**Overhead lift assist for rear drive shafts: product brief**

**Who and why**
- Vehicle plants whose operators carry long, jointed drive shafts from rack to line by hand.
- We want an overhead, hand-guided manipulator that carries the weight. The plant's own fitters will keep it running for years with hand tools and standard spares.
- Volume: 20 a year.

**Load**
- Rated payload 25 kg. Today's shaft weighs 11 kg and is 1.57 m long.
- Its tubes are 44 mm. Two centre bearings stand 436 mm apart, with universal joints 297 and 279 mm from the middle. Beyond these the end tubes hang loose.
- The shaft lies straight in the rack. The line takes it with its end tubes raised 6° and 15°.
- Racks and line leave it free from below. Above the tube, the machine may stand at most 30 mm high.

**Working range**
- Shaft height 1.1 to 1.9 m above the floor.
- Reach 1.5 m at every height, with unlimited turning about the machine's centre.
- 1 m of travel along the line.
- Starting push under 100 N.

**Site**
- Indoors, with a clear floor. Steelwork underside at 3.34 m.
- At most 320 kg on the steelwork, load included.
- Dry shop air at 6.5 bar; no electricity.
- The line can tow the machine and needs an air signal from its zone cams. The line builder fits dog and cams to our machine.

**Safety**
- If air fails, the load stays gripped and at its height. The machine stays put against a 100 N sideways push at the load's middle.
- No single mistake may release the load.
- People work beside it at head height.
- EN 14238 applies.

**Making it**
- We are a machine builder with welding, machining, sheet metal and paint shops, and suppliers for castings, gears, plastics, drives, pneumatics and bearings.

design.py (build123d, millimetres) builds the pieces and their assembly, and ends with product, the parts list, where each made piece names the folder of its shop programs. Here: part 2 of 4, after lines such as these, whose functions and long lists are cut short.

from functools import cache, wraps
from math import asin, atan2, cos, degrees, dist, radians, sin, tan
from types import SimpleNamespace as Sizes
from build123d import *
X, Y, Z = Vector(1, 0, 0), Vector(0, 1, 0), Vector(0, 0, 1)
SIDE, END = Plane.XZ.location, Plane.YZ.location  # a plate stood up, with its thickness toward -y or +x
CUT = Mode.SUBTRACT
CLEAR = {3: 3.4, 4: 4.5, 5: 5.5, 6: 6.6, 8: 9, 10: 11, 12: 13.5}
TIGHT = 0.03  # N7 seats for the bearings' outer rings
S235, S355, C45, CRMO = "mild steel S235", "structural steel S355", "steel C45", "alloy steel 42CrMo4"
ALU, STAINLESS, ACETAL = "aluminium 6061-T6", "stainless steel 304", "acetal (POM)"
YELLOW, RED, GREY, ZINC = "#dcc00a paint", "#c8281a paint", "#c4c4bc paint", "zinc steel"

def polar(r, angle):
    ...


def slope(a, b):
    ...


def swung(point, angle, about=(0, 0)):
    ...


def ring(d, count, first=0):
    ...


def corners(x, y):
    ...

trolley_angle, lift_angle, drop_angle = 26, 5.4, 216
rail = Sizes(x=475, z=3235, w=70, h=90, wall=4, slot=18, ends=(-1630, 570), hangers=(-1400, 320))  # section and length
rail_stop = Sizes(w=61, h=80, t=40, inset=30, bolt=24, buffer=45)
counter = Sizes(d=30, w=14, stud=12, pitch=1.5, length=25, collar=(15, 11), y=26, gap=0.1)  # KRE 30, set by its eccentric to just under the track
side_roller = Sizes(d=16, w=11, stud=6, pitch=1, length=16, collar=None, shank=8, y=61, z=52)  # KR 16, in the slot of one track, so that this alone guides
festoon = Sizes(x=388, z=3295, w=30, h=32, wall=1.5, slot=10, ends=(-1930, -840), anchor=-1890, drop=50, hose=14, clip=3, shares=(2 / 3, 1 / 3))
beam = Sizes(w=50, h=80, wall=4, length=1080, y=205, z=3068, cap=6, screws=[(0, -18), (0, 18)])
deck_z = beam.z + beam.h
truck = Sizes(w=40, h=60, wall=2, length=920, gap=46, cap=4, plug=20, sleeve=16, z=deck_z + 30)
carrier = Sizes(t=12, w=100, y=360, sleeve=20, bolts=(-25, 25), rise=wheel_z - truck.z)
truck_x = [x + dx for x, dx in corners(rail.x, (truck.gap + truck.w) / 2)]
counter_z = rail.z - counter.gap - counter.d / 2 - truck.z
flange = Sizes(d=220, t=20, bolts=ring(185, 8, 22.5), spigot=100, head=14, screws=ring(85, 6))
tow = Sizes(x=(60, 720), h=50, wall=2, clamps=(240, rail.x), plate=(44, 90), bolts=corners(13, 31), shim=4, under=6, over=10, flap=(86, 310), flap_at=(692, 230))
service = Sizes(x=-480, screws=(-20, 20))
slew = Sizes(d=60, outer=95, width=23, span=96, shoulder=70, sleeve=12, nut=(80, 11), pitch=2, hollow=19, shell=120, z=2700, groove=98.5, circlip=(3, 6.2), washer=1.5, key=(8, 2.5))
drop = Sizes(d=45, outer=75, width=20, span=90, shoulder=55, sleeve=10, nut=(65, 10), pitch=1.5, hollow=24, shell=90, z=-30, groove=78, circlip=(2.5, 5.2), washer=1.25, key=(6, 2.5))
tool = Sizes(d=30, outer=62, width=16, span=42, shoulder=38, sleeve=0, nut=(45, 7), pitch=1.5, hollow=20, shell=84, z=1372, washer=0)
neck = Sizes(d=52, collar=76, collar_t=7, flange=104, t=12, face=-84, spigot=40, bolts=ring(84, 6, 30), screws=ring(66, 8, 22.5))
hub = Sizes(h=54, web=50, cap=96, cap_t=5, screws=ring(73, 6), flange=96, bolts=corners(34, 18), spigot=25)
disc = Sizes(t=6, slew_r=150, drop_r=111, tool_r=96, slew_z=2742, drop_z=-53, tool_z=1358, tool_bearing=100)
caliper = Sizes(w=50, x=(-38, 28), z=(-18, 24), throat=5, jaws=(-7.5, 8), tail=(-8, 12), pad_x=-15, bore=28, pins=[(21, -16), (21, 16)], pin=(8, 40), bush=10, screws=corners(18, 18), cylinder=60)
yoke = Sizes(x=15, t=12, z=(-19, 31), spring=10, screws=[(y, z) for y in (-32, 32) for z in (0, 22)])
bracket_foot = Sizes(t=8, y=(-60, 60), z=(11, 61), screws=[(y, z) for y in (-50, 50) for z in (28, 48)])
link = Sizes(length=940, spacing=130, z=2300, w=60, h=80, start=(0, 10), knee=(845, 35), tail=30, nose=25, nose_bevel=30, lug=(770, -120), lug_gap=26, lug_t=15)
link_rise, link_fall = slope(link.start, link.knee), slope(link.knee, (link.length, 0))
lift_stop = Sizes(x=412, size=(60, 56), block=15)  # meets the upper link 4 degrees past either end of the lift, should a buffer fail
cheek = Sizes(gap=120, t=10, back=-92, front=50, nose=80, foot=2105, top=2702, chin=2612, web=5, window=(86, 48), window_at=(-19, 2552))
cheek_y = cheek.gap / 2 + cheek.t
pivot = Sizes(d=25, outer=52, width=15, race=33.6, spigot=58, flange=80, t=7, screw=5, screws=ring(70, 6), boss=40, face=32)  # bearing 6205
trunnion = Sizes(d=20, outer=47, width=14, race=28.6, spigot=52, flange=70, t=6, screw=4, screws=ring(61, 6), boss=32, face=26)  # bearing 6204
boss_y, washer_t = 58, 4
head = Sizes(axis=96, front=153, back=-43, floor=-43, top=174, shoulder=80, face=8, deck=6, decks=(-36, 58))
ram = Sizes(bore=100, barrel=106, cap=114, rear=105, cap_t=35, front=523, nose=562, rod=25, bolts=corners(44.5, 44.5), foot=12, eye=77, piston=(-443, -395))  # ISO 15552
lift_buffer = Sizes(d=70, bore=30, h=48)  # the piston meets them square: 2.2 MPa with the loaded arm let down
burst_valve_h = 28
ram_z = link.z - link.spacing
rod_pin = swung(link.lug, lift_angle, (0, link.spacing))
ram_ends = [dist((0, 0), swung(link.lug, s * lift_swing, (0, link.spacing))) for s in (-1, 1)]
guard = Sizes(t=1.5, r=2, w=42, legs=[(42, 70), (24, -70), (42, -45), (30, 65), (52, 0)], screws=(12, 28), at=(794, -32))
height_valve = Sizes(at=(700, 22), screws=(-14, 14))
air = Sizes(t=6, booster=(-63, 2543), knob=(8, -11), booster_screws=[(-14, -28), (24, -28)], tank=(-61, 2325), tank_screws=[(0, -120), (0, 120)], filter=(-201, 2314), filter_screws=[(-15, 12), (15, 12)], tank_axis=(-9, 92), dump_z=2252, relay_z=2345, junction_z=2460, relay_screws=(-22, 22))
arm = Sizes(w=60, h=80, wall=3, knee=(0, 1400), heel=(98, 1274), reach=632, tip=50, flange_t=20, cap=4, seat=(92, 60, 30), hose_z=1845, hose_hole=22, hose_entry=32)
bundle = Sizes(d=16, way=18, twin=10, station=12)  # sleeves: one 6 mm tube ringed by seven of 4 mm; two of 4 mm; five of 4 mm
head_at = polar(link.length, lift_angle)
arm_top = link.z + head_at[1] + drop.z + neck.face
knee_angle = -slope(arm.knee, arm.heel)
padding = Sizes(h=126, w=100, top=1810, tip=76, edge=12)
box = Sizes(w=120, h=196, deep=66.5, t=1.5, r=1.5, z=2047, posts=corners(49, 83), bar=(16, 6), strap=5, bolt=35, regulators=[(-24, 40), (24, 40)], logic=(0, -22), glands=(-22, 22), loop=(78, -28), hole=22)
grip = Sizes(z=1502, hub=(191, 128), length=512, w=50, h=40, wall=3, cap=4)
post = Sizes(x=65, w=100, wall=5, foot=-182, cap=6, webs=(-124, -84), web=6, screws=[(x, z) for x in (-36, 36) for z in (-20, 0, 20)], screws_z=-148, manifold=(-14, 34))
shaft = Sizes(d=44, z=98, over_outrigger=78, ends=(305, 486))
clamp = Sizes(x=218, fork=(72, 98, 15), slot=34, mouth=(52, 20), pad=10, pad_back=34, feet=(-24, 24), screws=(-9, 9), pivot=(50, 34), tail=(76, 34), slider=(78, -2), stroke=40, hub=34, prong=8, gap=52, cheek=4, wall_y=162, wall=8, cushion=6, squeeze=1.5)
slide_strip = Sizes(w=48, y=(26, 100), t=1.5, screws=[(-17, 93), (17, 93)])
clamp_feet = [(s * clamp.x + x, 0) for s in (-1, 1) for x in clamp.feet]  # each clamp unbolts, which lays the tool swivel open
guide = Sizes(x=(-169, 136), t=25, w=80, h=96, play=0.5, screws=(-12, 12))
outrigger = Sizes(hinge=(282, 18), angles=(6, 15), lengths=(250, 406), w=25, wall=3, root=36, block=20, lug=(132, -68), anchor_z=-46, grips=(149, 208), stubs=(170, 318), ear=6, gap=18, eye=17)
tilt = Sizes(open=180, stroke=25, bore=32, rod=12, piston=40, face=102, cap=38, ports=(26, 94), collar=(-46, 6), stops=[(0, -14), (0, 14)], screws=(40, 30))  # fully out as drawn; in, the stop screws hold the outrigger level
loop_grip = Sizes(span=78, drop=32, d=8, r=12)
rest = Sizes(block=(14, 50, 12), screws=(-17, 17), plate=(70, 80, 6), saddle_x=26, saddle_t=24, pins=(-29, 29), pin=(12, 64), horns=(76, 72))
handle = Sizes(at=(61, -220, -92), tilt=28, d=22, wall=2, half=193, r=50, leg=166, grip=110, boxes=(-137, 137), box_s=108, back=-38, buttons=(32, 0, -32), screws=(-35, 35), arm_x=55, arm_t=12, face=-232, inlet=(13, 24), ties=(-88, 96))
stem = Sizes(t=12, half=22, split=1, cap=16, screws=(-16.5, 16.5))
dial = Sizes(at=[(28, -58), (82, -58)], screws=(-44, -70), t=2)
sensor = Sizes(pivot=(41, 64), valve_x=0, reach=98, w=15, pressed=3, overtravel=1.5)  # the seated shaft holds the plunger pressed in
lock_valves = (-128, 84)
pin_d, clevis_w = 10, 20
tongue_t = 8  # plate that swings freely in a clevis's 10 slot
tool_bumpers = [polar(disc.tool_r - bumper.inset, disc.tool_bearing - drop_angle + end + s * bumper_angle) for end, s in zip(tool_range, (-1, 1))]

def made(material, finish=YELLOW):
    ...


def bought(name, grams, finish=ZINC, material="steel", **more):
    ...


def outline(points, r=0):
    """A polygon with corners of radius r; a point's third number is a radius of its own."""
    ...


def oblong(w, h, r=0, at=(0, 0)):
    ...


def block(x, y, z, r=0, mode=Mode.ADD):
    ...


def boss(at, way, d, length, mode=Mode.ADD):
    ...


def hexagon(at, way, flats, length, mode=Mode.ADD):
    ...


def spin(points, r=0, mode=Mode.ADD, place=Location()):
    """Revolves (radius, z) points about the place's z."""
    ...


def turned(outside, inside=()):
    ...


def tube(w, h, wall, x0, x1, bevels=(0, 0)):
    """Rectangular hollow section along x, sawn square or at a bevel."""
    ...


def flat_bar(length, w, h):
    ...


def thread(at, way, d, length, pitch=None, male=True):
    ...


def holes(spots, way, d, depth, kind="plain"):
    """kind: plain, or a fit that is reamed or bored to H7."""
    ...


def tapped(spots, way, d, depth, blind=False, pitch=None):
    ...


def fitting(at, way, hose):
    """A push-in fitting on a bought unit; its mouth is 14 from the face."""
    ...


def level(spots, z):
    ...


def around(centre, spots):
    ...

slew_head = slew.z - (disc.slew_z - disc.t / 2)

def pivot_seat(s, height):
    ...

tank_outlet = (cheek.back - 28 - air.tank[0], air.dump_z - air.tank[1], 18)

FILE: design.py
@bought("air receiver 3 litres, 16 bar, with safety valve, drain cock and wall strap", 2100, "#2f6ea8 paint")
def make_tank():
    x, z = air.tank_axis
    with BuildPart() as p:
        axis = Pos(x, 0, z) * Rot(-90, 0, 0)
        block((-17, 17), (-131, 131), (0, 4), 4)
        for y in (-38, 38):
            block((-14, 4), (y - 8, y + 8), (4, z - 73))
        spin([(0, -100), (30, -100, 90), (76, -78, 34), (76, 78, 34), (30, 100, 90), (0, 100)], place=axis)
        spin([(75, 9), (77, 10), (77, 14), (75, 15)], place=axis)  # girth seam
        boss(tank_outlet, Z, 22, 60)
        spin([(0, -97), (30, -97, 87), (73.5, -76, 32), (73.5, 76, 32), (30, 97, 87), (0, 97)], mode=CUT, place=axis)
        fitting((x, 100, z), Y, 10)
        hexagon((x, 98, z - 22), Y, 14, 22)  # safety valve
        fitting(tank_outlet, -Z, 12)
        hexagon((x, -98, z), -Y, 14, 12)
        boss((x, -110, z), -Y, 9, 14)
        holes(air.tank_screws, Z, CLEAR[6], 4)
    return p.part


FILTER = "filter-regulator G3/8, 5 um, 0.5 to 8 bar"


@bought(FILTER, 380, "aluminium", "aluminium")
def make_filter_regulator():
    with BuildPart() as p:
        block((-23, 23), (-20, 20), (0, 46), 5)
        spin([(0, -94), (5, -94), (5, -86), (19, -86, 9), (19, -20), (20, 20), (14, 30), (0, 30)], place=Pos(0, 0, 23) * Rot(-90, 0, 0))
        boss((0, -4, 46), Z, 22, 8)
        boss((-23, 0, 23), -X, 18, 54)
        boss((-68, 4, 23), -Y, 17, 44)
        fitting((23, -4, 23), X, 10)
        fitting((23, 10, 9), X, 4)
        tapped([(0, 30, 23)], -Y, 8, 16)
        holes(air.filter_screws, Z, CLEAR[4], 46)
    return p.part


@bought(FILTER, 15, "black plastic", "ABS")
def make_filter_knob():
    with BuildPart() as p:
        turned([(8, -12, 0), (26, 0, 32)])
        thread((0, 0, 0), -Z, 8, 12)
        for x, y in ring(28, 8):
            boss((x, y, 8), Z, 5, 24, CUT)
    return p.part


@bought("3/2 dump valve G1/2, to 12 bar, air piloted, normally exhausting, with soft start and silencer", 450, "aluminium", "aluminium")
def make_dump_valve():
    with BuildPart() as p:
        block((-31, 31), (-22, 22), (0, 45), 5)
        boss((0, -22, 20), -Y, 22, 10)
        fitting((31, 0, 28), X, 12)
        fitting((0, 22, 28), Y, 12)
        fitting((-31, 0, 34), -X, 8)
        fitting((-31, 0, 14), -X, 4)
        holes([(x, 0) for x in air.relay_screws], Z, CLEAR[5], 45)
    return p.part


@bought("piloted precision relay regulator G1/2, to 12 bar", 800, "aluminium", "aluminium")
def make_relay_valve():
    with BuildPart() as p:
        block((-31, 31), (-28, 28), (0, 55), 5)
        spin([(0, 28), (26, 28), (26, 52, 8), (0, 52)], place=Pos(0, 0, 28) * Rot(-90, 0, 0))
        fitting((-31, 0, 34), -X, 12)
        fitting((0, -28, 28), -Y, 12)
        fitting((0, 52, 28), Y, 4)
        holes([(x, 0) for x in air.relay_screws], Z, CLEAR[5], 55)
    return p.part


@bought("multi-tube junction block", 350, "aluminium", "aluminium")
def make_junction_block():
    with BuildPart() as p:
        block((-31, 31), (-22, 22), (0, 45), 5)
        fitting((-31, -9, 34), -X, 8)  # 12 bar from the dump valve
        fitting((-31, -9, 14), -X, 4)  # run line to the dump valve's pilot
        fitting((0, -22, 28), -Y, 4)  # balance pilot to the relay
        fitting((12, 22, 31), Y, bundle.d)
        fitting((-16, 22, 38), Y, 6)  # slew brake
        fitting((31, -9, 12), X, bundle.station)  # drop brake and height valve
        fitting((31, -9, 34), X, 4)  # shop air for the stop button
        holes([(x, 0) for x in air.relay_screws], Z, CLEAR[5], 45)
    return p.part


# ======== Pivots
def pivot_housing(s):
    """z = 0 is the cheek's outer face."""
    with BuildPart() as p:
        start = boss_y - cheek_y
        floor = start + s.width + 1  # takes up the welded cheeks' spacing and thickness
        turned([(s.spigot - 0.03, start, 0), (s.flange, 0, s.t)], [(s.outer - TIGHT, start, floor), (s.outer - 6, floor, s.t)])
        holes(level(s.screws, s.t), -Z, CLEAR[s.screw], s.t)
    return p.part


def pivot_pin(s):
    half = boss_y + s.width - 0.5
    with BuildPart() as p:
        turned([(s.d - 0.01, -half, half)])
        tapped([(0, 0, half)], -Z, 8, 20, blind=True)
        tapped([(0, 0, -half)], Z, 8, 20, blind=True)
    return p.part


def pivot_boss(s):
    with BuildPart() as p:
        turned([(s.face, -boss_y, 4 - boss_y), (s.boss - 0.1, 4 - boss_y, boss_y - 4), (s.face, boss_y - 4, boss_y)])
        holes([(0, 0, boss_y)], -Z, s.d, 2 * boss_y, "reamed")
    return p.part


def pin_cap(s):
    with BuildPart() as p:
        turned([(s.face, 0, washer_t)], [(8.5, 0, washer_t)])
    return p.part


@made(C45, ZINC)
def make_pivot_housing():
    return pivot_housing(pivot)


@made(C45, "steel")
def make_pivot_pin():
    return pivot_pin(pivot)


@made(S355)
def make_link_boss():
    return pivot_boss(pivot)


@made(C45, ZINC)
def make_pivot_cap():
    return pin_cap(pivot)


@made(C45, ZINC)
def make_trunnion_housing():
    return pivot_housing(trunnion)


@made(C45, "steel")
def make_trunnion_pin():
    return pivot_pin(trunnion)


@made(S355, GREY)
def make_trunnion_boss():
    return pivot_boss(trunnion)


@made(C45, ZINC)
def make_trunnion_cap():
    return pin_cap(trunnion)


# ======== Links, cylinder and head
link_mitre = (link_rise - link_fall) / 2


@made(S355)
def make_upper_link():  # its bevelled nose stays inside the head, and so under the tow flap, at full lift
    with BuildPart() as p:
        tube(link.w, link.h, 3, -link.tail, link.length + link.nose, (0, -link.nose_bevel))
        holes([(x, -link.w / 2, -link.start[1]) for x in (0, link.length)], Y, pivot.boss, link.w)
    return p.part


@made(S355)
def make_lower_link():
    with BuildPart() as p:
        x, z = swung((0, -link.start[1]), -link_rise)
        tube(link.w, link.h, 4, -link.tail, dist(link.start, link.knee), (0, link_mitre))
        holes([(x, -link.w / 2, z)], Y, pivot.boss, link.w)
        holes([(222, -link.w / 2, 0)], Y, 6, 4)  # vent
        tapped([(height_valve.at[0] + x, -link.w / 2, height_valve.at[1]) for x in height_valve.screws], Y, 4, 4)
    return p.part


@made(S355)
def make_link_crank():
    length = dist(link.knee, (link.length, 0))
    with BuildPart() as p:
        tube(link.w, link.h, 4, 0, length + link.nose, (-link_mitre, 0))
        holes([(length, -link.w / 2, 0)], Y, pivot.boss, link.w)
    return p.part


@made(S355)
def make_rod_lug():
    def underside(x):
        return x, link.start[1] + (link.lug[0] + x) * tan(radians(link_rise)) - link.h / 2 / cos(radians(link_rise)) - link.lug[1], 0

    with BuildPart() as p:
        extrude(outline([(-25, -22), (26, -22), underside(43), underside(-25)], 10), link.lug_t)
        holes([(0, 0)], Z, 20, link.lug_t, "reamed")
        tapped([(guard.at[0] - x - link.lug[0], guard.at[1] - link.lug[1]) for x in guard.screws], Z, 5, link.lug_t)
    return p.part


lug_y = link.lug_gap / 2 + link.lug_t


@made(CRMO, ZINC)
def make_rod_pin():
    with BuildPart() as p:
        turned([(19.96, -2 * lug_y, 0), (26, 0, 4)])
        tapped([(0, 0, -2 * lug_y)], Z, 8, 20, blind=True)
    return p.part


@made(S235)
def make_stop_block():
    with BuildPart() as p:
        extrude(oblong(*lift_stop.size, 3), lift_stop.block)
    return p.part


@made(STAINLESS, "stainless steel")
def make_rod_guard():
    with BuildPart() as p:
        with BuildLine(Plane.XZ) as middle:
            at, heading = (0, guard.t / 2), 0
            for length, bend in guard.legs:
                Line(at, at := swung((length, 0), heading, at))
                if bend:
                    chord = 2 * (guard.r + guard.t / 2) * sin(radians(abs(bend) / 2))
                    TangentArc(at, at := swung((chord, 0), heading + bend / 2, at), tangent=polar(1, heading))
                    heading += bend
        sweep(END * oblong(guard.w, guard.t, at=(0, guard.t / 2)), Wire(middle.line.edges()))
        holes([(x, 0) for x in guard.screws], Z, CLEAR[5], guard.t)
    return p.part


@bought("3/2 air proximity valve M5, senses the upper link near either end of the lift", 90, "aluminium", "aluminium")
def make_height_valve():
    with BuildPart() as p:
        block((-22, 22), (-6, 24), (0, 2), 3)
        block((-20, 20), (12, 24), (1, 8))
        block((-24, 24), (19, 43), (4, 20), 2)
        boss((24, 31, 12), X, 14, 20)
        for y in (25, 37):
            fitting((-24, y, 12), -X, 4)
        holes([(x, 0) for x in height_valve.screws], Z, CLEAR[4], 2)
    return p.part


LIFT_CYLINDER = "low-friction air cylinder ISO 15552, 100 x 300, 12 bar, tie rods, stroke limited to 130 by a stop tube and two polyurethane buffers"
stop_tube = (ram.rear + ram.cap_t, round(ram_ends[0]) + ram.piston[0] - lift_buffer.h)


@bought(LIFT_CYLINDER, 5200, "aluminium", "aluminium")
def make_lift_cylinder():  # z runs from the rear pin along the rod
    with BuildPart() as p:
        for z in (ram.rear, ram.front - ram.cap_t):
            extrude(Pos(0, 0, z) * oblong(ram.cap, ram.cap, 12), ram.cap_t)
        boss((0, 0, ram.rear), Z, ram.barrel, ram.front - ram.rear)
        spin([(0, ram.front), (32, ram.front), (22, ram.front + 12), (20, ram.nose), (0, ram.nose)])
        for x, y in ram.bolts:
            boss((x, y, ram.rear), Z, 10, ram.front - ram.rear)
            hexagon((x, y, ram.front), Z, 16, 9)
        boss((0, 0, ram.rear + ram.cap_t), Z, ram.bore, ram.front - ram.rear - 2 * ram.cap_t, CUT)
        spin([(r, z) for r, ends in ((lift_buffer.d / 2, stop_tube), (lift_buffer.bore / 2, stop_tube[::-1])) for z in ends])
        boss((0, 0, ram.nose), -Z, ram.rod + 0.1, 80, CUT)
        tapped(level(ram.bolts, ram.rear), Z, 10, 20)
        for z, inward in ((ram.rear + ram.cap_t / 2, Z), (ram.front - ram.cap_t / 2, -Z)):
            tapped([(0, ram.cap / 2, z)], -Y, 20.96, 22, pitch=1.814)  # G1/2
            boss((0, 40, z), inward, 10, ram.cap_t / 2, CUT)
    return p.part


@bought(LIFT_CYLINDER, 2100, "chrome")
def make_lift_rod():  # z = 0 is the rod pin
    shoulder, (back, front) = -ram.eye - 12, ram.piston
    with BuildPart() as p:
        turned([(ram.bore - 0.1, back, back + 14), (ram.bore - 12, back + 14, front - 14), (ram.bore - 0.1, front - 14, front), (ram.rod, front, shoulder), (20, shoulder, shoulder + 40)])
        thread((0, 0, shoulder), Z, 20, 40, 1.5)
    return p.part


@bought(LIFT_CYLINDER, 180, "#b89c68 rubber", "rubber")
def make_lift_buffer():
    with BuildPart() as p:
        turned([(lift_buffer.d, 0, lift_buffer.h)], [(lift_buffer.bore, 0, lift_buffer.h)])
    return p.part


@bought("spherical rod eye ISO 8139, 20 bore, M20 x 1.5", 420)
def make_rod_eye():
    with BuildPart() as p:
        boss((0, -9, 0), Y, 50, 18)
        boss((0, -12.5, 0), Y, 28, 25)
        spin([(0, -ram.eye), (14, -ram.eye), (14, -45), (8.5, -20), (0, -20)])
        hexagon((0, 0, -ram.eye), Z, 30, 12)
        boss((0, -12.5, 0), Y, 20, 25, CUT)
        tapped([(0, 0, -ram.eye)], Z, 20, 33, pitch=1.5)
    return p.part


@bought("hose-burst valve G1/2, male and female, shuts against an outflow of over 400 Nl/min", 110, "brass", "brass")
def make_burst_valve():  # in the cylinder's port; trips if the head sinks faster than 0.6 m/s loaded or 0.8 m/s empty
    with BuildPart() as p:
        boss((0, 0, 0), -Z, 20.96, 12)
        hexagon((0, 0, 0), Z, 27, burst_valve_h)
        boss((0, 0, -12), Z, 11, 30, CUT)
        thread((0, 0, 0), -Z, 20.96, 12, 1.814)
        tapped([(0, 0, burst_valve_h)], -Z, 20.96, 16, pitch=1.814)
    return p.part


@bought("2/2 lock valve G1/2, air piloted, normally shut both ways, with a throttled manual bleed", 450, "aluminium", "aluminium")
def make_lift_lock_valve():
    with BuildPart() as p:
        boss((0, 0, 0), -Z, 20.96, 12)
        hexagon((0, 0, 0), Z, 27, 6)
        block((-40, 48), (-18, 18), (6, 42), 4)
        boss((48, 0, 24), X, 10, 14)
        boss((60, 0, 24), X, 22, 16)
        fitting((0, -18, 24), -Y, 12)
        fitting((-40, 0, 24), -X, 8)
        thread((0, 0, 0), -Z, 20.96, 12, 1.814)
    return p.part


@bought("sintered bronze silencer G1/2", 45, "brass", "brass")
def make_silencer():
    with BuildPart() as p:
        spin([(0, -12), (10.48, -12), (10.48, 6), (7, 30), (0, 30)])
        hexagon((0, 0, 0), Z, 24, 6)
        thread((0, 0, 0), -Z, 20.96, 12, 1.814)
    return p.part


@made(S355, GREY)
def make_cylinder_foot():
    with BuildPart() as p:
        extrude(oblong(ram.cap, ram.cap, 12), ram.foot)
        holes(ram.bolts, Z, CLEAR[10], ram.foot)  # ISO 15552, 100 bore
    return p.part


@made(S355, GREY)
def make_cylinder_arm():
    with BuildPart() as p:
        extrude(outline([(-28, -28, 26), (ram.rear - ram.foot, -28), (ram.rear - ram.foot, 28), (-28, 28, 26)]), ram.foot)
        holes([(0, 0)], Z, trunnion.boss + 0.2, ram.foot)
    return p.part


@made(S355)
def make_head_cheek():
    with BuildPart() as p:
        extrude(outline([(head.back, head.floor, 40), (head.front, head.floor, 2), (head.front, head.shoulder), (42, head.top), (head.back, head.top, 40)], 10), cheek.t)
        pivot_seat(pivot, 0)
        pivot_seat(pivot, link.spacing)
    return p.part


@made(S355)
def make_head_deck():
    half = drop.shell / 2 + 0.1
    with BuildPart() as p:
        block((-34, head.front - head.face - head.axis), (-cheek.gap / 2, cheek.gap / 2), (0, head.deck))
        block((-34, 0), (-half, half), (0, head.deck), mode=CUT)
        boss((0, 0, 0), Z, 2 * half, head.deck, CUT)
    return p.part


@made(S355)
def make_head_front():
    with BuildPart() as p:
        block((-cheek.gap / 2, cheek.gap / 2), (head.floor + 3, head.shoulder - 6), (0, head.face))
        tapped(around((0, disc.drop_z), bracket_foot.screws), Z, 8, head.face)
    return p.part


# ======== C-arm
@made(S355)
def make_arm_flange():
    with BuildPart() as p:
        turned([(neck.flange, -arm.flange_t, 0)], [(neck.spigot, -arm.flange_t, 0)])
        tapped(neck.bolts, -Z, 8, 11, blind=True)
    return p.part


@made(S355)
def make_drop_tube():  # x runs down, z toward the tool
    top = arm_top - arm.flange_t
    with BuildPart() as p:
        tube(arm.w, arm.h, arm.wall, 0, top - arm.knee[1], (0, (knee_angle - 90) / 2))
        holes([(top - arm.hose_z, 0, -arm.h / 2)], Z, arm.hose_entry, arm.wall)  # hose way
    return p.part


@made(S355)
def make_knee_tube():
    with BuildPart() as p:
        tube(arm.w, arm.h, arm.wall, 0, dist(arm.knee, arm.heel), ((90 - knee_angle) / 2, -knee_angle / 2))
    return p.part


@made(S355)
def make_reach_tube():
    with BuildPart() as p:
        tube(arm.w, arm.h, arm.wall, 0, arm.reach + arm.tip - arm.heel[0], (knee_angle / 2, 0))
        holes([(arm.reach - arm.heel[0], 0, arm.h / 2)], -Z, arm.hose_hole, arm.wall)  # hose way
    return p.part


@made(S235)
def make_arm_cap():
    with BuildPart() as p:
        extrude(oblong(arm.w, arm.h, 2 * arm.wall), arm.cap)
    return p.part


@made(S355)
def make_tool_seat():
    top = arm.seat[2] / 2
    with BuildPart() as p:
        flat_bar(*arm.seat)
        holes([(0, 0, top)], -Z, hub.spigot, arm.seat[2], "reamed")
        tapped(level(hub.bolts, top), -Z, 8, 16, blind=True)
    return p.part


@bought("rubber grommet for a 22 hole in 3 mm plate, 18 bore, narrow flange", 2, "black rubber", "rubber")
def make_hose_liner():  # under the tool seat, keeps the twisting hose off the steel
    return grommet(arm.wall, arm.hose_hole, hub.spigot - 0.5)


def arm_band(depth, top, tip, r):
    """The C-arm's side view at a depth, from a height on the upright to a length past the tool axis."""
    h = depth / 2
    knee, heel = h * tan(radians(90 - knee_angle) / 2), h * tan(radians(knee_angle) / 2)
    (_, knee_z), (heel_x, z), end = arm.knee, arm.heel, arm.reach + tip
    points = [(-h, top), (-h, knee_z - knee), (heel_x - heel, z - h), (end, z - h), (end, z + h), (heel_x + heel, z + h), (h, knee_z + knee), (h, top)]
    return outline([(x, y - z) for x, y in points], r)


def padding_room():
    """The sketches of what the tube and the tool seat take out of the foam."""
    return arm_band(arm.h, padding.top + 30, arm.tip + arm.cap + 6, 11), oblong(arm.seat[0] + 2, padding.h, at=(arm.reach, arm.h / 2))


@made("foam", "black rubber")
def make_rear_padding():
    with BuildPart() as p:
        extrude(arm_band(padding.h, padding.top, padding.tip, 20), padding.w / 2)
        fillet(p.edges().group_by(Axis.Z)[-1], padding.edge)
        for room in padding_room():
            extrude(room, arm.w / 2, mode=CUT)
    return p.part


@made("foam", "black rubber")
def make_front_padding():
    other = make_rear_padding()
    with BuildPart() as p:
        add(other)
        mirror(about=Plane.YZ, mode=Mode.REPLACE)
    return p.part


@made(S235)
def make_box_strap():
    with BuildPart() as p:
        extrude(oblong(2 * box.bolt + 22, box.bar[0] + 4, 3), box.strap)
        holes([(-box.bolt, 0), (box.bolt, 0)], Z, CLEAR[5], box.strap)
    return p.part


@made(S235)
def make_box_bar():
    with BuildPart() as p:
        extrude(oblong(box.w + 24, box.bar[0], 3), box.bar[1])
        tapped([(s * x, 0) for s in (-1, 1) for x in (box.bolt, box.posts[-1][0])], Z, 5, box.bar[1])
    return p.part


@made("steel DC01", GREY)
def make_valve_box():
    with BuildPart() as p:
        for plane, across, along in ((SIDE, box.w, box.h), (END, box.h, box.w)):
            outer, inner = across / 2, across / 2 - box.t
            side = [(outer, 0, box.r + box.t), (outer, box.deep), (inner, box.deep), (inner, box.t, box.r)]
            extrude(plane * outline(side + [(-x, *others) for x, *others in side[::-1]]), along / 2 - box_relief, both=True)
        holes(box.posts, Z, CLEAR[5], box.t)
        holes(box_screws, Z, CLEAR[4], box.t)
        holes([(x, -box.h / 2, box.deep / 2) for x in box.glands], Y, box.hole, box.t)
    return p.part


box_relief = box.r + 2 * box.t
box_screws = [(x, y + s * 12) for x, y in (*box.regulators, box.logic) for s in (-1, 1)]


@made("steel DC01", GREY)
def make_box_lid():
    with BuildPart() as p:
        extrude(oblong(box.w, box.h, 3), box.t)
        holes(box.posts, Z, CLEAR[5], box.t)
        holes([(0, y) for y in box.loop], Z, box.hole, box.t)
    return p.part


@bought("hexagon spacer M5 x 65, male and female", 26)
def make_lid_spacer():
    with BuildPart() as p:
        hexagon((0, 0, 0), Z, 8, box.deep - box.t)
        boss((0, 0, 0), -Z, 5, 7)
        thread((0, 0, 0), -Z, 5, 7)
        tapped([(0, 0, box.deep - box.t)], -Z, 5, 12)
    return p.part


def grommet(wall, hole=box.hole, rim=box.hole + 6):
    with BuildPart() as p:
        turned([(hole + 2, -wall - 1.5, -wall), (hole, -wall, 0), (rim, 0, 3)], [(bundle.way, -wall - 1.5, 3)])
    return p.part


@bought("rubber grommet for a 22 hole in sheet, 18 bore", 3, "black rubber", "rubber")
def make_grommet():
    return grommet(box.t)


@bought("rubber grommet for a 22 hole in 5 mm plate, 18 bore", 4, "black rubber", "rubber")
def make_plate_grommet():
    return grommet(cheek.web)


@bought("precision regulator G1/4, 0 to 12 bar, balance setting", 150, "aluminium", "aluminium")
def make_balance_regulator():
    with BuildPart() as p:
        extrude(oblong(35, 35, 4), 32)
        spin([(0, 32), (15, 32), (11, 42), (11, 58, 2), (0, 58)])
        fitting((0, -17.5, 18), -Y, 4)
        tapped([(0, -12), (0, 12)], Z, 4, 9)
    return p.part


@bought("air logic block: load changeover valve with one-way throttle, 10 bar sequence valve, brake valve, timer and 8 bar regulator", 420, "black plastic", "aluminium")
def make_logic_block():
    with BuildPart() as p:
        extrude(oblong(92, 40, 2), 16)
        valves = (-36, -18, 0, 18, 36)
        for x in valves:
            block((x - 8, x + 8), (-20, 18), (16, 44), 2)
        for x in valves[:2]:
            hexagon((x, 8, 44), Z, 8, 10)  # locked setting screws of the throttle and the sequence valve
        tapped([(0, -12), (0, 12)], Z, 4, 9)
    return p.part


# ======== Gripper frame and handlebar
@made(S235)
def make_gripper_beam():
    top = grip.h / 2
    with BuildPart() as p:
        tube(grip.w, grip.h, grip.wall, -grip.length / 2, grip.length / 2)
        holes([(x, y, top) for x in guide.x for y in guide.screws], -Z, CLEAR[6], grip.wall)
        holes([(x, y, -top) for x in guide.x for y in guide.screws], Z, 11, grip.wall)  # the screws' heads pass here
        holes(level(clamp_feet, top), -Z, CLEAR[8], grip.wall)
        holes(level(clamp_feet, -top), Z, 14, grip.wall)  # the screws' heads pass here
        tapped([(post.x, -grip.w / 2, -6)], Y, 6, grip.wall)  # vent for welding, plugged by a screw
        tapped([(x + s * 18, 0, top) for x in lock_valves for s in (-1, 1)], -Z, 3, grip.wall)
        tapped([(sensor.valve_x + s * 18, sensor_y, top) for s in (-1, 1)], -Z, 3, grip.wall)
    return p.part


sensor_y = -grip.w / 2 + 0.5 + sensor.w / 2


@made(S235)
def make_gripper_cap():
    with BuildPart() as p:
        extrude(oblong(grip.w, grip.h, 2 * grip.wall), grip.cap)
    return p.part


@made(S235)
def make_gripper_post():  # x runs down from the beam's middle, z along the beam
    with BuildPart() as p:
        tube(grip.w, post.w, post.wall, grip.h / 2, -post.foot)
        tapped([(-post.screws_z - z, -grip.w / 2, x) for x, z in post.screws], Y, 5, post.wall)
    return p.part


@made(S235)
def make_post_cap():
    with BuildPart() as p:
        extrude(oblong(post.w, grip.w, 2 * post.wall), post.cap)
        tapped([(x, 0) for x in post.manifold], Z, 5, post.cap)
    return p.part


@made(S235)
def make_hub_web():  # ties the tool housing, at the origin, to the post; its straight back takes the hub brackets
    r, (x, y) = hub.web, (post.x - grip.hub[0], grip.w / 2 - grip.hub[1])
    back = [(*swung(point[:2], disc.tool_bearing), point[2]) for point in ((-r, -r, r - 2), (r, -r, 6), (r, r, 6))]
    with BuildPart() as p:
        extrude(outline([(x - 40, y, 0), (x + 40, y, 0), (x + 46, y + 16, 10), *back, (x - 40, y + 30, 20)]), post.web)
        holes([(0, 0)], Z, tool.shell + 0.4, post.web)
    return p.part


@bought("air valve manifold: 5/2 grip and tilt valves, two-hand release and seat interlock, multi-tube inlet", 380, "#9a9ea2 paint", "aluminium")
def make_manifold():
    with BuildPart() as p:
        block((-22, 60), (-25, 25), (-34, 0), 4)
        block((-22, 6), (15, 52), (-34, 0), 4)
        fitting((-22, 36, -17), -X, bundle.d)
        holes([(x, 0, 0) for x in post.manifold], -Z, CLEAR[5], 34)
    return p.part


@made(S235)
def make_handle_mount():
    with BuildPart() as p:
        extrude(oblong(post.w, 66, 8), 6)
        holes(post.screws, Z, CLEAR[5], 6)
    return p.part


@made(S235)
def make_handle_arm():  # about the handlebar's axis
    root, low, face, r = -grip.w / 2 - 6 - handle.at[1], post.screws_z - handle.at[2], handle.face - handle.at[1], handle.d / 2 + 0.1
    with BuildPart() as p:
        extrude(outline([(root, low - 22, 0), (root, low + 22, 0), (24, 16, 10), (10, 56), (face, 56), (face, -20), (20, -20, 20)], 2), handle.arm_t)
        boss((0, 0, 0), Z, 2 * r, handle.arm_t, CUT)
        block((face, 0), (-r, r), (0, handle.arm_t), mode=CUT)
        tapped([(face, z - handle.at[2], handle.arm_t / 2) for z in dial.screws], X, 4, 8, blind=True)
    return p.part


def bent_u(half, leg, r, d, wall=None):
    """A U of rod or tube: its back lies along x, and its legs point to -y."""
    with BuildLine() as path:
        FilletPolyline((-half, -leg), (-half, 0), (half, 0), (half, -leg), radius=r)
    with BuildSketch(Plane((-half, -leg, 0), z_dir=Y)) as section:
        Circle(d / 2)
        if wall:
            Circle(d / 2 - wall, mode=CUT)
    sweep(section.sketch, path.wire())


@made(S235)
def make_handlebar():
    with BuildPart() as p:
        bent_u(handle.half, handle.leg, handle.r, handle.d, handle.wall)
    return p.part


@bought("rubber hand grip 22 x 110", 45, "black rubber", "rubber")
def make_hand_grip():
    with BuildPart() as p:
        bore = handle.d / 2 - 0.4  # stretched over the bar
        spin([(0, 3), (14, 3, 3), (14, 3 - handle.grip, 1), (bore, 3 - handle.grip), (bore, 0), (0, 0)])
    return p.part


@made(S235)
def make_box_stem():  # about the handlebar's axis: x up the grips, y toward the operator
    with BuildPart() as p:
        extrude(outline([(-stem.split, stem.half), (-20, stem.half), (-28, 14), (-52, 14), (-52, handle.back, 0), (-24, handle.back, 0), (-stem.split, -stem.half)], 2), stem.t)
        boss((0, 0, 0), Z, handle.d, stem.t, CUT)
        tapped([(-stem.split, y, stem.t / 2) for y in stem.screws], -X, 5, 11, blind=True)
    return p.part


@made(S235)
def make_stem_cap():
    with BuildPart() as p:
        block((stem.split, stem.cap), (-stem.half, stem.half), (0, stem.t), 2)
        boss((0, 0, 0), Z, handle.d, stem.t, CUT)
        holes([(stem.cap, y, stem.t / 2) for y in stem.screws], -X, CLEAR[5], stem.cap - stem.split)
    return p.part


tie_reach = (handle.d + bundle.station) / 2 + 0.5


@bought("cable tie 4.8 x 160", 1, "black plastic", "PA6", flexible=True)
def make_cable_tie():  # round the handlebar and a button box's hose
    with BuildPart() as p:
        for grow, mode in ((2.4, Mode.ADD), (0, CUT)):
            boss((0, 0, 0), X, handle.d + grow, 4.8, mode)
            boss((0, 0, -tie_reach), X, bundle.station + 1 + grow, 4.8, mode)
            block((0, 4.8), (-6 - grow / 2, 6 + grow / 2), (-tie_reach, 0), mode=mode)
    return p.part


@made(S235)
def make_handle_plate():
    with BuildPart() as p:
        block((-27, 27), (-57, 88), (0, 4), 5)
        holes([(0, y) for y in handle.screws], Z, CLEAR[4], 4)
    return p.part


BUTTON_BOX = "control station for three 22 mm buttons"


def button_case(side):
    """Of its two knock-outs, the one on this side is opened for the hose."""
    extrude(oblong(48, 106, 5), 40)
    block((-21, 21), (-50, 50), (8, 40), 3, CUT)
    tapped([(0, y) for y in handle.screws], Z, 4, 8)
    holes([(side * handle.inlet[0], 53, handle.inlet[1])], -Y, bundle.station + 1, 4)


@bought(BUTTON_BOX, 70, "#dcc00a plastic", "PC")
def make_button_box():
    with BuildPart() as p:
        button_case(1)
    return p.part


@bought(BUTTON_BOX, 70, "#dcc00a plastic", "PC")
def make_selector_box():
    with BuildPart() as p:
        button_case(-1)
    return p.part


@bought(BUTTON_BOX, 35, "#ece2c0 plastic", "PC")
def make_button_lid():
    with BuildPart() as p:
        extrude(oblong(48, 106, 5), 18)
        fillet(p.edges().group_by(Axis.Z)[-1], 2)
        block((-21, 21), (-50, 50), (0, 13), 3, CUT)
        tapped([(0, y, 18) for y in handle.buttons], -Z, 22, 5, pitch=1)
        holes(level(corners(18, 47), 18), -Z, 5, 2)
    return p.part


def button(lever=False, mushroom=False):
    with BuildPart() as p:
        spin([(0, -40), (9, -40), (9, -10), (11, -10), (11, 0), (14, 0), (13, 8), (11, 8), (11, 6), (10, 6), (10, 9, 1), (0, 9)])
        if lever:
            block((-3.5, 3.5), (-20, 10), (8, 22), 3)
        if mushroom:
            spin([(0, 8), (8, 8), (8, 13), (15, 13), (15, 22, 5), (0, 22)])
        thread((0, 0, 0), -Z, 22, 10, 1)
    return p.part


@bought("3/2 push-button valve, 22 mm, black", 45, "black plastic", "PA6")
def make_black_button():
    return button()


@bought("3/2 stop button valve, 22 mm, normally open, latching red mushroom head, turn to release", 55, "#c8281a plastic", "PA6")
def make_stop_button():
    return button(mushroom=True)


@bought("3/2 push-button valve, 22 mm, green", 45, "#2e8a2a plastic", "PA6")
def make_green_button():
    return button()


@bought("3/2 selector valve, 22 mm, brakes on or off", 50, "black plastic", "PA6")
def make_selector():
    return button(lever=True)


@made("aluminium 5052-H32", "aluminium")
def make_dial_panel():  # about the left dial
    (x, z), (right, _) = dial.at
    with BuildPart() as p:
        boss((2, 0, 0), Z, 70, dial.t)
        block((0, right - x + 26), (-23, 24), (0, dial.t), 3)
        holes([(0, 0), (right - x, 0)], Z, 22.5, dial.t)
        holes([(handle.arm_x - x, height - z) for height in dial.screws], Z, CLEAR[4], dial.t)
    return p.part


@bought("panel pressure gauge 34, 0 to 12 bar, M22 x 1 neck", 55, "chrome", "brass")
def make_dial():
    with BuildPart() as p:
        spin([(0, -26), (5, -26), (5, -14), (11, -14), (11, 0), (17, 0), (17, 10, 1.5), (14, 10), (14, 7), (0, 7)])
        extrude(Pos(0, 0, 7) * outline([(-3, -1), (-1, -3), (9, 9)]), 0.6)
        thread((0, 0, 0), -Z, 22, 14, 1)
    return p.part


# ======== Seat sensor
@made(S235)
def make_sensor_post():  # about the lever's pin
    with BuildPart() as p:
        block((-14, 14), (-sensor.pivot[1] - 12, 13), (0, 8), 4)
        tapped([(0, 0)], Z, 8, 8)
    return p.part


@made(S235)
def make_sensor_lever():
    touch = shaft.z - ((shaft.d / 2) ** 2 - (sensor_y + sensor.w / 2) ** 2) ** 0.5 - sensor.pivot[1]
    with BuildPart() as p:
        extrude(outline([(8, -10), (30, -14), (36, -23, 5), (56, -23, 6), (56, -5, 6), (16, -2), (10, 10, 8), (-12, 10), (-18, 6), (18 - sensor.reach, 6), (12 - sensor.reach, touch), (-sensor.reach, touch), (-sensor.reach, -2), (-18, -2), (-10, -10)], 2), sensor.w)
        holes([(0, 0)], Z, pin_d, sensor.w, "reamed")
    return p.part


SEAT_VALVE = "3/2 plunger valve M5, spring return, part-present signal"


@bought(SEAT_VALVE, 60, "aluminium", "aluminium")
def make_seat_valve():
    with BuildPart() as p:
        block((-24, 24), (-7, 7), (0, 4), 2)
        block((-12, 12), (-7, 7), (0, 35), 2)
        boss((0, 0, 35), -Z, 6.1, 11.5, CUT)
        for z in (10, 22):
            fitting((0, 7, z), Y, 4)
        holes([(-18, 0), (18, 0)], Z, CLEAR[3], 4)
    return p.part


@bought(SEAT_VALVE, 4, "steel")
def make_seat_plunger():
    with BuildPart() as p:
        spin([(0, 25), (3, 25), (3, 42, 2.5), (0, 42)])
    return p.part


@bought("double piloted lock valve G1/8", 70, "steel", "aluminium")
def make_clamp_lock_valve():
    with BuildPart() as p:
        block((-24, 24), (-9, 9), (0, 14), 3)
        boss((0, 0, 14), Z, 12, 6)
        holes([(-18, 0), (18, 0)], Z, CLEAR[3], 14)
    return p.part


# ======== Clamps and guides; the plates behind the beam are drawn in its y and z
fork_y = -shaft.d / 2 - clamp.fork[2] / 2


@made(S235)
def make_fork_pad():
    with BuildPart() as p:
        block((-clamp.fork[0] / 2, clamp.fork[0] / 2), (fork_y - 11, clamp.pad_back), (0, clamp.pad), 3)
        tapped([(x, 0) for x in clamp.feet], Z, 8, clamp.pad)
        tapped([(x, fork_y) for x in clamp.screws], Z, 6, clamp.pad)
    return p.part


@made(S235, RED)
def make_clamp_fork():
    (w, h, t), slot, mouth = clamp.fork, clamp.slot / 2, clamp.mouth[0] / 2
    with BuildPart() as p:
        prong = [(w / 2, 0), (w / 2, 40, 30), (mouth + 5, h), (mouth, h), (slot, h - clamp.mouth[1], 10), (slot, 12, 2)]
        extrude(outline(prong + [(-x, *others) for x, *others in prong[::-1]], 2), t)
        holes([(x, 0, t / 2) for x in clamp.screws], Y, CLEAR[6], 12)
    return p.part


jaw_z = shaft.z + shaft.d / 2 + clamp.cushion - clamp.squeeze


@made(S355, RED)
def make_jaw_prong():
    (px, pz), (tx, _) = clamp.pivot, clamp.tail
    with BuildPart() as p:
        extrude(outline([(px - 13, pz - 12, 10), (tx + 11, pz - 11, 10), (tx + 11, pz + 11, 10), (px + 14, pz + 14, 8), (52, 112, 20), (30, jaw_z + 11, 16), (-9, jaw_z + 8), (-9, jaw_z, 0), (20, jaw_z, 8), (31, 108, 12)], 3), clamp.prong)
        holes([clamp.pivot], Z, pin_d + 2, clamp.prong, "reamed")
        holes([clamp.tail], Z, pin_d, clamp.prong, "reamed")
    return p.part


@made(S235, RED)
def make_jaw_hub():
    with BuildPart() as p:
        turned([(18, 0, clamp.hub)], [(pin_d + 2.5, 0, clamp.hub)])
    return p.part


@bought("wrapped PTFE-lined bush 10 x 12 x 8", 2, "bronze", "bronze")
def make_jaw_bush():
    with BuildPart() as p:
        boss((0, 0, 0), Z, pin_d + 2.06, clamp.prong)
        boss((0, 0, 0), Z, pin_d + 0.02, clamp.prong, CUT)
    return p.part


@made("rubber NBR", "black rubber")
def make_jaw_cushion():
    with BuildPart() as p:
        extrude(oblong(clamp.prong, 18, 1), clamp.cushion)
    return p.part


@made("phosphor bronze", "bronze")
def make_toggle_link():
    length = dist(clamp.slider, clamp.tail)
    with BuildPart() as p:
        block((-9, length + 9), (-9, 9), (0, tongue_t), 8.5)
        holes([(0, 0), (length, 0)], Z, pin_d, tongue_t, "reamed")
    return p.part


@made(ACETAL, "black plastic")
def make_toggle_spacer():
    length = (clamp.hub - tongue_t) / 2 - 0.4
    with BuildPart() as p:
        turned([(14.5, 0, length)], [(pin_d + 0.2, 0, length)])
    return p.part


@made(S235)
def make_clamp_cheek():
    (px, pz), back, end = clamp.pivot, slide_strip.y[0], clamp.wall_y + clamp.wall
    step = [(clamp.pad_back, grip.h / 2 + clamp.pad, 0), (clamp.pad_back, grip.h / 2, 0), (back, grip.h / 2, 0)]
    with BuildPart() as p:
        extrude(outline([(back, -20, 0), (end, -20, 0), (end, 18, 0), (end - 16, 18), (end - 30, 4), (px + 6, 4), (px + 11, pz - 6), (px + 11, pz + 11, 10), (px - 11, pz + 11, 10), *step], 4), clamp.cheek)
        holes([clamp.pivot], Z, pin_d, clamp.cheek, "reamed")
    return p.part


@made(S235)
def make_clamp_bed():
    with BuildPart() as p:
        block((-clamp.gap / 2, clamp.gap / 2), slide_strip.y, (0, 6))
        tapped(slide_strip.screws, Z, 4, 6)
    return p.part


@bought("PTFE-lined steel slide strip 1.5 x 48 x 74, two holes, friction 0.08", 40, "bronze")
def make_slide_strip():  # takes the toggle's thrust from the clevis
    with BuildPart() as p:
        block((-slide_strip.w / 2, slide_strip.w / 2), slide_strip.y, (0, slide_strip.t), 2)
        holes(slide_strip.screws, Z, CLEAR[4], slide_strip.t)
    return p.part


@made(S235)
def make_clamp_wall():
    with BuildPart() as p:
        extrude(oblong(clamp.gap, 48), clamp.wall)
        holes([(0, 0)], Z, 31, clamp.wall)  # the cylinder is set so that its clevis rides on the slide strip
    return p.part


CLAMP_CYLINDER = "round air cylinder 32 x 40, double acting, M30 x 1.5 nose"


@bought(CLAMP_CYLINDER, 330, "aluminium", "aluminium")
def make_clamp_cylinder():  # z = 0 is the mounting shoulder; the rod leaves toward -z
    with BuildPart() as p:
        turned([(30, -20, 0), (38, 0, 18), (35, 18, 70), (38, 70, 88)])
        for z in (9, 79):
            fitting((0, 18, z), Y, 6)
        boss((0, 0, -20), Z, 12.1, 38, CUT)
        boss((0, 0, 18), Z, 32, clamp.stroke + 12, CUT)
        thread((0, 0, 0), -Z, 30, 20, 1.5)
    return p.part


@bought(CLAMP_CYLINDER, 110, "chrome")
def make_clamp_rod():
    shoulder = clamp.slider[0] + 66 - clamp.wall_y - clamp.wall
    with BuildPart() as p:
        turned([(10, shoulder - 22, shoulder), (12, shoulder, 18 + clamp.stroke), (31.9, 18 + clamp.stroke, 30 + clamp.stroke)])
        thread((0, 0, shoulder), -Z, 10, 22, 1.25)
    return p.part


def clevis(slot):
    """The pin lies along x at the origin; the rod comes from +z."""
    half = clevis_w / 2
    with BuildPart() as p:
        extrude(END * outline([(-half, -12, 6), (half, -12, 6), (half, slot + 6), (-half, slot + 6)]), half, both=True)
        boss((0, 0, slot), Z, 18, 20)
        block((-5.1, 5.1), (-half, half), (-12, slot), mode=CUT)
        holes([(-half, 0, 0)], X, pin_d, clevis_w)
        tapped([(0, 0, slot + 20)], -Z, 10, 20, pitch=1.25)
    return p.part


@bought("clevis DIN 71752 G10 x 40, M10 x 1.25", 110)
def make_toggle_clevis():
    return clevis(40)


@made(ACETAL, "white plastic")
def make_shaft_guide():
    r, centre, half = shaft.d / 2 + guide.play, shaft.z - grip.h / 2 + guide.play, guide.w / 2
    with BuildPart() as p:
        horn = [(grip.w / 2, 0), (half, 30, 10), (half, guide.h), (r + 8, guide.h), (r, centre + 6, 6), (r, centre, 0)]
        extrude(outline(horn + [(-x, *others) for x, *others in horn[::-1]], 2), guide.t)
        boss((0, centre, 0), Z, 2 * r, guide.t, CUT)
        tapped([(x, 0, guide.t / 2) for x in guide.screws], Y, 6, 18, blind=True)
    return p.part

# ======== Outriggers: x runs outward from the hinge
@made(S235, YELLOW)
def make_hinge_ear():
    root, z = grip.length / 2 + grip.cap - outrigger.hinge[0], outrigger.hinge[1]
    with BuildPart() as p:
        extrude(outline([(root, -z - 12, 0), (12, -10, 10), (12, 12, 10), (-10, 12, 8), (root, 0, 0)]), outrigger.ear)
        holes([(0, 0)], Z, pin_d, outrigger.ear, "reamed")
    return p.part


@made(S235)
def make_anchor_ear():
    top = -grip.h / 2 - outrigger.anchor_z
    with BuildPart() as p:
        extrude(outline([(-12, -11, 9), (11, -11, 9), (9, top, 0), (-24, top, 0)]), outrigger.ear)
        holes([(0, 0)], Z, pin_d, outrigger.ear, "reamed")
    return p.part


def outrigger_tube(side):
    with BuildPart() as p:
        tube(outrigger.w, outrigger.w, outrigger.wall, outrigger.root + outrigger.block, outrigger.lengths[side])
        holes([(outrigger.root + outrigger.block + 14, -outrigger.w / 2, 0)], Y, 9, outrigger.w)  # sight hole for the eye bolt's end
        spots = [(outrigger.grips[side] + x, 0) for x in (0, loop_grip.span)]
        holes(level(spots, -outrigger.w / 2), Z, CLEAR[4], outrigger.wall)
        holes(level(spots, outrigger.w / 2), -Z, 8, outrigger.wall)  # the screws' heads pass here
    return p.part


@made(S235)
def make_short_outrigger():
    return outrigger_tube(0)


@made(S235)
def make_long_outrigger():
    return outrigger_tube(1)


@made(S235)
def make_outrigger_block():
    with BuildPart() as p:
        flat_bar(outrigger.block, 30, 30)
        tapped([(-outrigger.block / 2, 0, 0)], X, 16, outrigger.block)
    return p.part


@bought("eye bolt DIN 444 M16 x 60, 8.8, with its eye bushed to 10", 140)
def make_hinge_eye():
    with BuildPart() as p:
        boss((0, -outrigger.eye / 2, 0), Y, 32, outrigger.eye)
        boss((0, 0, 0), X, 16, 60)
        holes([(0, -outrigger.eye / 2, 0)], Y, pin_d, outrigger.eye)
        thread((22, 0, 0), X, 16, 38)
    return p.part


@made(S235)
def make_outrigger_lug():
    top = -outrigger.lug[1] - outrigger.w / 2
    with BuildPart() as p:
        extrude(outline([(-10, -10, 8), (10, -10, 8), (10, top, 0), (-18, top, 0)]), tongue_t)
        holes([(0, 0)], Z, pin_d, tongue_t, "reamed")
    return p.part


@made(S235)
def make_outrigger_stub():
    with BuildPart() as p:
        turned([(14, 0, 10), (9, 10, 18)])
    return p.part


TILT_CYLINDER = "air cylinder 32 x 25, double acting, with rear eye"


@bought(TILT_CYLINDER, 280, "aluminium", "aluminium")
def make_tilt_cylinder():
    with BuildPart() as p:
        extrude(SIDE * outline([(-10, -10, 9), (18, -10), (18, 10), (-10, 10, 9)]), outrigger.eye / 2, both=True)
        for x, length, size in ((18, 16, tilt.cap), (34, 52, 36), (tilt.face - 16, 16, tilt.cap)):
            extrude(Pos(x, 0, 0) * END * oblong(size, size, 6), length)
        tapped([(tilt.ports[0], -tilt.cap / 2, 0)], Y, 9.73, 9, pitch=0.907)  # G1/8
        fitting((tilt.ports[1], -tilt.cap / 2, 0), -Y, 4)
        boss((tilt.face, 0, 0), -X, tilt.rod + 0.1, 30, CUT)
        boss((tilt.piston, 0, 0), X, tilt.bore, tilt.stroke + 12, CUT)
        holes([(0, -outrigger.eye / 2, 0)], Y, pin_d, outrigger.eye)
    return p.part


@bought(TILT_CYLINDER, 110, "chrome")
def make_tilt_rod():  # x = 0 is the rod pin
    piston = tilt.piston + tilt.stroke - tilt.open
    with BuildPart() as p:
        boss((piston, 0, 0), X, tilt.bore - 0.1, 12)
        boss((piston, 0, 0), X, tilt.rod, -piston - 52)
        boss((-30, 0, 0), -X, 10, 22)
        thread((-30, 0, 0), -X, 10, 22, 1.25)
    return p.part


@bought("double piloted lock valve G1/8, banjo, for a cylinder's port", 60, "steel", "aluminium")
def make_tilt_lock_valve():
    with BuildPart() as p:
        boss((0, 0, 0), -Z, 9.73, 7)
        hexagon((0, 0, 0), Z, 14, 8)
        block((-10, 18), (-10, 10), (8, 28), 3)
        fitting((-10, 0, 18), -X, bundle.twin)
        fitting((18, 0, 18), X, 4)
        thread((0, 0, 0), -Z, 9.73, 7, 0.907)
    return p.part


@bought("clevis DIN 71752 G10 x 20, M10 x 1.25", 75)
def make_tilt_clevis():
    return clevis(20)


@made(S235)
def make_stroke_collar():  # locked between nut and clevis; its two stop screws meet the cylinder's face
    t = tilt.collar[1]
    with BuildPart() as p:
        boss((0, 0, 0), Z, 40, t)
        holes([(0, 0)], Z, 10.4, t)
        tapped(tilt.stops, Z, 5, t)
    return p.part


@made(S235, "black paint")
def make_loop_grip():
    with BuildPart() as p:
        bent_u(loop_grip.span / 2, loop_grip.drop, loop_grip.r, loop_grip.d)
        tapped([(s * loop_grip.span / 2, -loop_grip.drop, 0) for s in (-1, 1)], Y, 4, 12, blind=True)
    return p.part


@made(S235)
def make_rest_block():
    with BuildPart() as p:
        extrude(oblong(*rest.block[:2], 2), rest.block[2])
        tapped([(0, y) for y in rest.screws], Z, 5, rest.block[2])
    return p.part


rest_z = outrigger.w / 2 + rest.block[2] + rest.plate[2]


@made(S235)
def make_rest_plate():
    length, w, t = rest.plate
    with BuildPart() as p:
        extrude(oblong(length, w, 6, (6, 0)), t)
        holes([(x, y) for x in (0, rest.saddle_x) for y in (rest.screws if not x else guide.screws)], Z, CLEAR[5], t)
        holes([(rest.saddle_x, y) for y in rest.pins], Z, CLEAR[8], t)
    return p.part


saddle_r = shaft.d / 2 + 2
saddle_z = shaft.over_outrigger - rest_z + 2


def saddle(profile):
    with BuildPart() as p:
        extrude(profile, rest.saddle_t)
        boss((0, saddle_z, 0), Z, 2 * saddle_r, rest.saddle_t, CUT)
        tapped([(x, 0, rest.saddle_t / 2) for x in guide.screws], Y, 5, 13, blind=True)
    return p.part


@made(ACETAL, "black plastic")
def make_rest_saddle():  # right, between the pins
    return saddle(oblong(44, saddle_z - 16, 2, (0, saddle_z / 2 - 8)))


@made(ACETAL, "black plastic")
def make_deep_saddle():  # left; its horns stand as high as the tube
    half, h = rest.horns[0] / 2, rest.horns[1]
    horn = [(half - 12, 0), (half, 30, 10), (half, h), (saddle_r + 8, h), (saddle_r, saddle_z + 10, 6), (saddle_r, saddle_z, 0)]
    return saddle(outline(horn + [(-x, *others) for x, *others in horn[::-1]], 2))


@made(C45, ZINC)
def make_rest_pin():
    d, length = rest.pin
    with BuildPart() as p:
        turned([(d, 0, length)])
        tapped([(0, 0, length)], -Z, 8, 13, blind=True)
    return p.part


# ======== The load: a three-piece rear drive shaft
DRIVE_SHAFT = "three-piece rear drive shaft with two centre bearings and universal joints"
shaft_joints = [outrigger.hinge[0] + ((shaft.z - outrigger.hinge[1]) * cos(radians(a)) - shaft.over_outrigger) / sin(radians(a)) for a in outrigger.angles]


@bought(DRIVE_SHAFT, 9100, "black paint", prop=True)
def make_drive_shaft():
    r = shaft.d / 2
    ends = [(r, 275), (19, 280), (21, shaft.ends[0]), (0, shaft.ends[0])], [(r, 432), (15, 448), (15, shaft.ends[1]), (0, shaft.ends[1])]
    with BuildPart() as p:
        boss((-clamp.x - 38, 0, 0), X, shaft.d, 2 * clamp.x + 76)
        boss((-shaft_joints[0], 0, 0), X, 30, sum(shaft_joints))
        for s, x, angle, end in zip((-1, 1), shaft_joints, outrigger.angles, ends):
            extrude(Pos(s * clamp.x, 0, 0) * END * outline([(-40, -46, 12), (32, -46, 20), (40, 38, 36), (-40, 38, 36)]), 14, both=True)
            boss((s * x, -27, 0), Y, 42, 54)
            boss((s * x, 0, -27), Z, 24, 54)
            spin([(0, 8), (17, 8), (18, 24), (25, 30), (25, 52), (r, 58), *end], place=Pos(s * x, 0, 0) * Rot(0, s * (90 - angle), 0))
    return p.part


@bought(DRIVE_SHAFT, 1100, "steel", prop=True)
def make_shaft_joint():
    with BuildPart() as p:
        spin([(0, 0), (13, 0), (14, 18), (22, 26), (18, 34), (24, 46), (33, 48), (33, 82), (24, 94), (0, 94)])
    return p.part


@bought(DRIVE_SHAFT, 700, "#d8d8d4 plastic", prop=True)
def make_shaft_sleeve():
    with BuildPart() as p:
        spin([(0, 0), (29, 0, 5), (31, 92), (37, 96), (37, 110), (0, 110)])
    return p.part


# ======== Places
def on(at, way=Z):
    """A place whose z points along way."""
    return Plane(Vector(at), z_dir=way).location


def aimed(a, b):
    """A place at a whose x points to b; both are (x, z)."""
    return Pos(a[0], 0, a[1]) * Rot(0, -slope(a, b), 0)


FLIP, HALF_TURN, BOTH = Rot(180, 0, 0), Rot(0, 0, 180), (-1, 1)
WORLD, TROLLEY = Location(), Rot(0, 0, trolley_angle)
DATUM = Pos(0, 0, padding.h / 2 - arm.heel[1])  # sizes give heights over the hall's floor; the hanging product's own zero is the underside of its C-arm
RAIL_STOPS = [TROLLEY * Pos(s * rail.x, y, rail.z + rail.h / 2) * turn * SIDE for s in BOTH for y, turn in ((rail.ends[0] + rail_stop.inset, HALF_TURN), (rail.ends[1] - rail_stop.inset, WORLD))]
CARRIERS = [TROLLEY * Pos(x, y, truck.z) for x, y in corners(rail.x, carrier.y)]
CARRIER_BOLTS = [place * Pos(0, y, 0) for place in CARRIERS for y in carrier.bolts]
WHEELS = [place * on((s * carrier.t / 2, 0, carrier.rise), X * s) for place in CARRIERS for s in BOTH]
CARRIER_PLATES = [place * turn for place, turn in zip(CARRIERS, (HALF_TURN, WORLD) * 2)]
COUNTERS = [place * on((s * carrier.t / 2, s * counter.y, counter_z), X * s) for place in CARRIERS for s in BOTH]
SIDE_ROLLERS = [place * Pos(0, side_roller.y, side_roller.z) for place in CARRIER_PLATES[2:]]
clip_y = (truck.plug - truck.length) / 2
CLIP = TROLLEY * Pos(truck_x[2], clip_y, deck_z)
FESTOON_TRACK = TROLLEY * Pos(festoon.x, 0, festoon.z)
HOSE_CARRIERS = [FESTOON_TRACK * Pos(0, festoon.anchor + part * (clip_y - festoon.anchor), 0) for part in festoon.shares]
BEAMS = [TROLLEY * Pos(0, s * beam.y + beam.w / 2, beam.z + beam.h / 2) * SIDE for s in BOTH]
BEAM_ENDS = [TROLLEY * Pos(0, -beam.y, beam.z + beam.h / 2) * turn * Pos(beam.length / 2, 0, 0) * END for turn in (HALF_TURN, WORLD)]
TRUCK_ENDS = [TROLLEY * Pos(s * rail.x, 0, truck.z) * turn * Pos(0, -truck.length / 2, 0) * SIDE for s in BOTH for turn in (WORLD, HALF_TURN)]
TRUCK_PLUGS = [place * Pos(s * (truck.gap + truck.w) / 2, truck.wall - truck.h / 2, -truck.plug) for place in TRUCK_ENDS for s in BOTH]
TOW_CLAMPS = [TROLLEY * Pos(x, beam.y, 0) for x in tow.clamps]
SERVICE = TROLLEY * Pos(service.x, beam.y, beam.z)
SLEW = Pos(0, 0, slew.z) * FLIP
SPINDLE_TOP = SLEW * Pos(0, 0, slew_head - flange.head) * FLIP
AIR = Pos(0, -cheek_y - air.t, 0) * SIDE
BOOST, TANK, FILTERING = (AIR * Pos(*at) for at in (air.booster, air.tank, air.filter))
DUMP, RELAY, JUNCTION = (Pos(cheek.back, 0, z) * HALF_TURN * END for z in (air.dump_z, air.relay_z, air.junction_z))
LOWER = Pos(0, 0, link.z) * Rot(0, -lift_angle, 0)
UPPER = Pos(0, 0, link.spacing) * LOWER
LOWER_TUBE = LOWER * aimed(link.start, link.knee)
LUG = LOWER * Pos(link.lug[0], 0, link.lug[1])
GUARD = LOWER * Pos(guard.at[0], -lug_y, guard.at[1]) * SIDE * HALF_TURN
HEIGHT = LOWER_TUBE * Pos(0, -link.w / 2, 0) * SIDE * Pos(*height_valve.at)
RAM = Pos(0, 0, ram_z) * aimed((0, 0), rod_pin) * Rot(0, 90, 0)
RAM_PORTS = [RAM * Pos(0, ram.cap / 2, z) * Rot(-90, 0, 0) for z in (ram.rear + ram.cap_t / 2, ram.front - ram.cap_t / 2)]
LIFT_LOCK = RAM_PORTS[0] * Pos(0, 0, burst_valve_h)
HEAD = Pos(head_at[0], 0, link.z + head_at[1])
PIVOTS = [base * Pos(0, 0, z) for z in (0, link.spacing) for base in (Pos(0, 0, link.z), HEAD)]
PIVOT_ENDS = [place * turn * SIDE for place in PIVOTS for turn in (WORLD, HALF_TURN)]
TRUNNION_ENDS = [Pos(0, 0, ram_z) * turn * SIDE for turn in (WORLD, HALF_TURN)]
ARM = Pos(head_at[0] + head.axis, 0, 0) * Rot(0, 0, drop_angle)
DROP = ARM * Pos(0, 0, HEAD.position.Z + drop.z)
DROP_DISC = ARM * Pos(0, 0, HEAD.position.Z + disc.drop_z - disc.t / 2)
TIP = ARM * Pos(arm.reach, 0, 0)
TOOL = TIP * Pos(0, 0, tool.z)
TOOL_DISC = TIP * Pos(0, 0, disc.tool_z - disc.t / 2)
BUMPERS = [TOOL_DISC * Pos(x, y, disc.t) * FLIP for x, y in tool_bumpers]
BOX = ARM * Pos(-arm.h / 2 - box.bar[1], 0, box.z) * HALF_TURN * END
BOX_BARS = [BOX * Pos(0, s * box.posts[-1][1], 0) * FLIP for s in BOTH]
HUB = Pos(TIP.position)
GRIP = HUB * Pos(-grip.hub[0], -grip.hub[1], grip.z)
BRAKES = [Pos(-disc.slew_r, 0, disc.slew_z) * Rot(0, 180, 0), HEAD * Pos(head.axis + disc.drop_r, 0, disc.drop_z), HUB * Rot(0, 0, disc.tool_bearing) * Pos(disc.tool_r, 0, disc.tool_z)]
BRACKET_FOOT = HEAD * Pos(head.front, 0, disc.drop_z) * END
YOKES = [place * Pos(yoke.x, 0, 0) * END for place in BRAKES]
BRAKE_TOPS = [place * Pos(caliper.pad_x, 0, caliper.z[1]) for place in BRAKES]
MANIFOLD = GRIP * Pos(post.x, 0, post.foot - post.cap)
MOUNT = GRIP * Pos(post.x, -grip.w / 2, post.screws_z) * SIDE
HANDLE = GRIP * Pos(*handle.at) * Rot(90 - handle.tilt, 0, 0)
STATIONS = [HANDLE * Pos(x, -handle.box_s, handle.back) for x in handle.boxes]
STEMS = [HANDLE * Pos(x - stem.t / 2, 0, 0) * END for x in handle.boxes]
BUTTONS = [place * Pos(0, y, 58) for place in STATIONS for y in handle.buttons]
PANEL = GRIP * Pos(0, handle.face, 0) * SIDE
LEVER = GRIP * Pos(sensor.pivot[0], 0, sensor.pivot[1])
SEAT = GRIP * Pos(sensor.valve_x, sensor_y, grip.h / 2)
CLAMPS = [GRIP * Pos(s * clamp.x, 0, 0) for s in BOTH]
CLAMP_RAMS = [place * Pos(0, clamp.wall_y + clamp.wall, clamp.slider[1]) * Rot(-90, 0, 0) * HALF_TURN for place in CLAMPS]
STRIPS = [place * Pos(0, 0, clamp.slider[1] - clevis_w / 2 - 0.1 - slide_strip.t) for place in CLAMPS]
SIDES = [GRIP * HALF_TURN, GRIP]
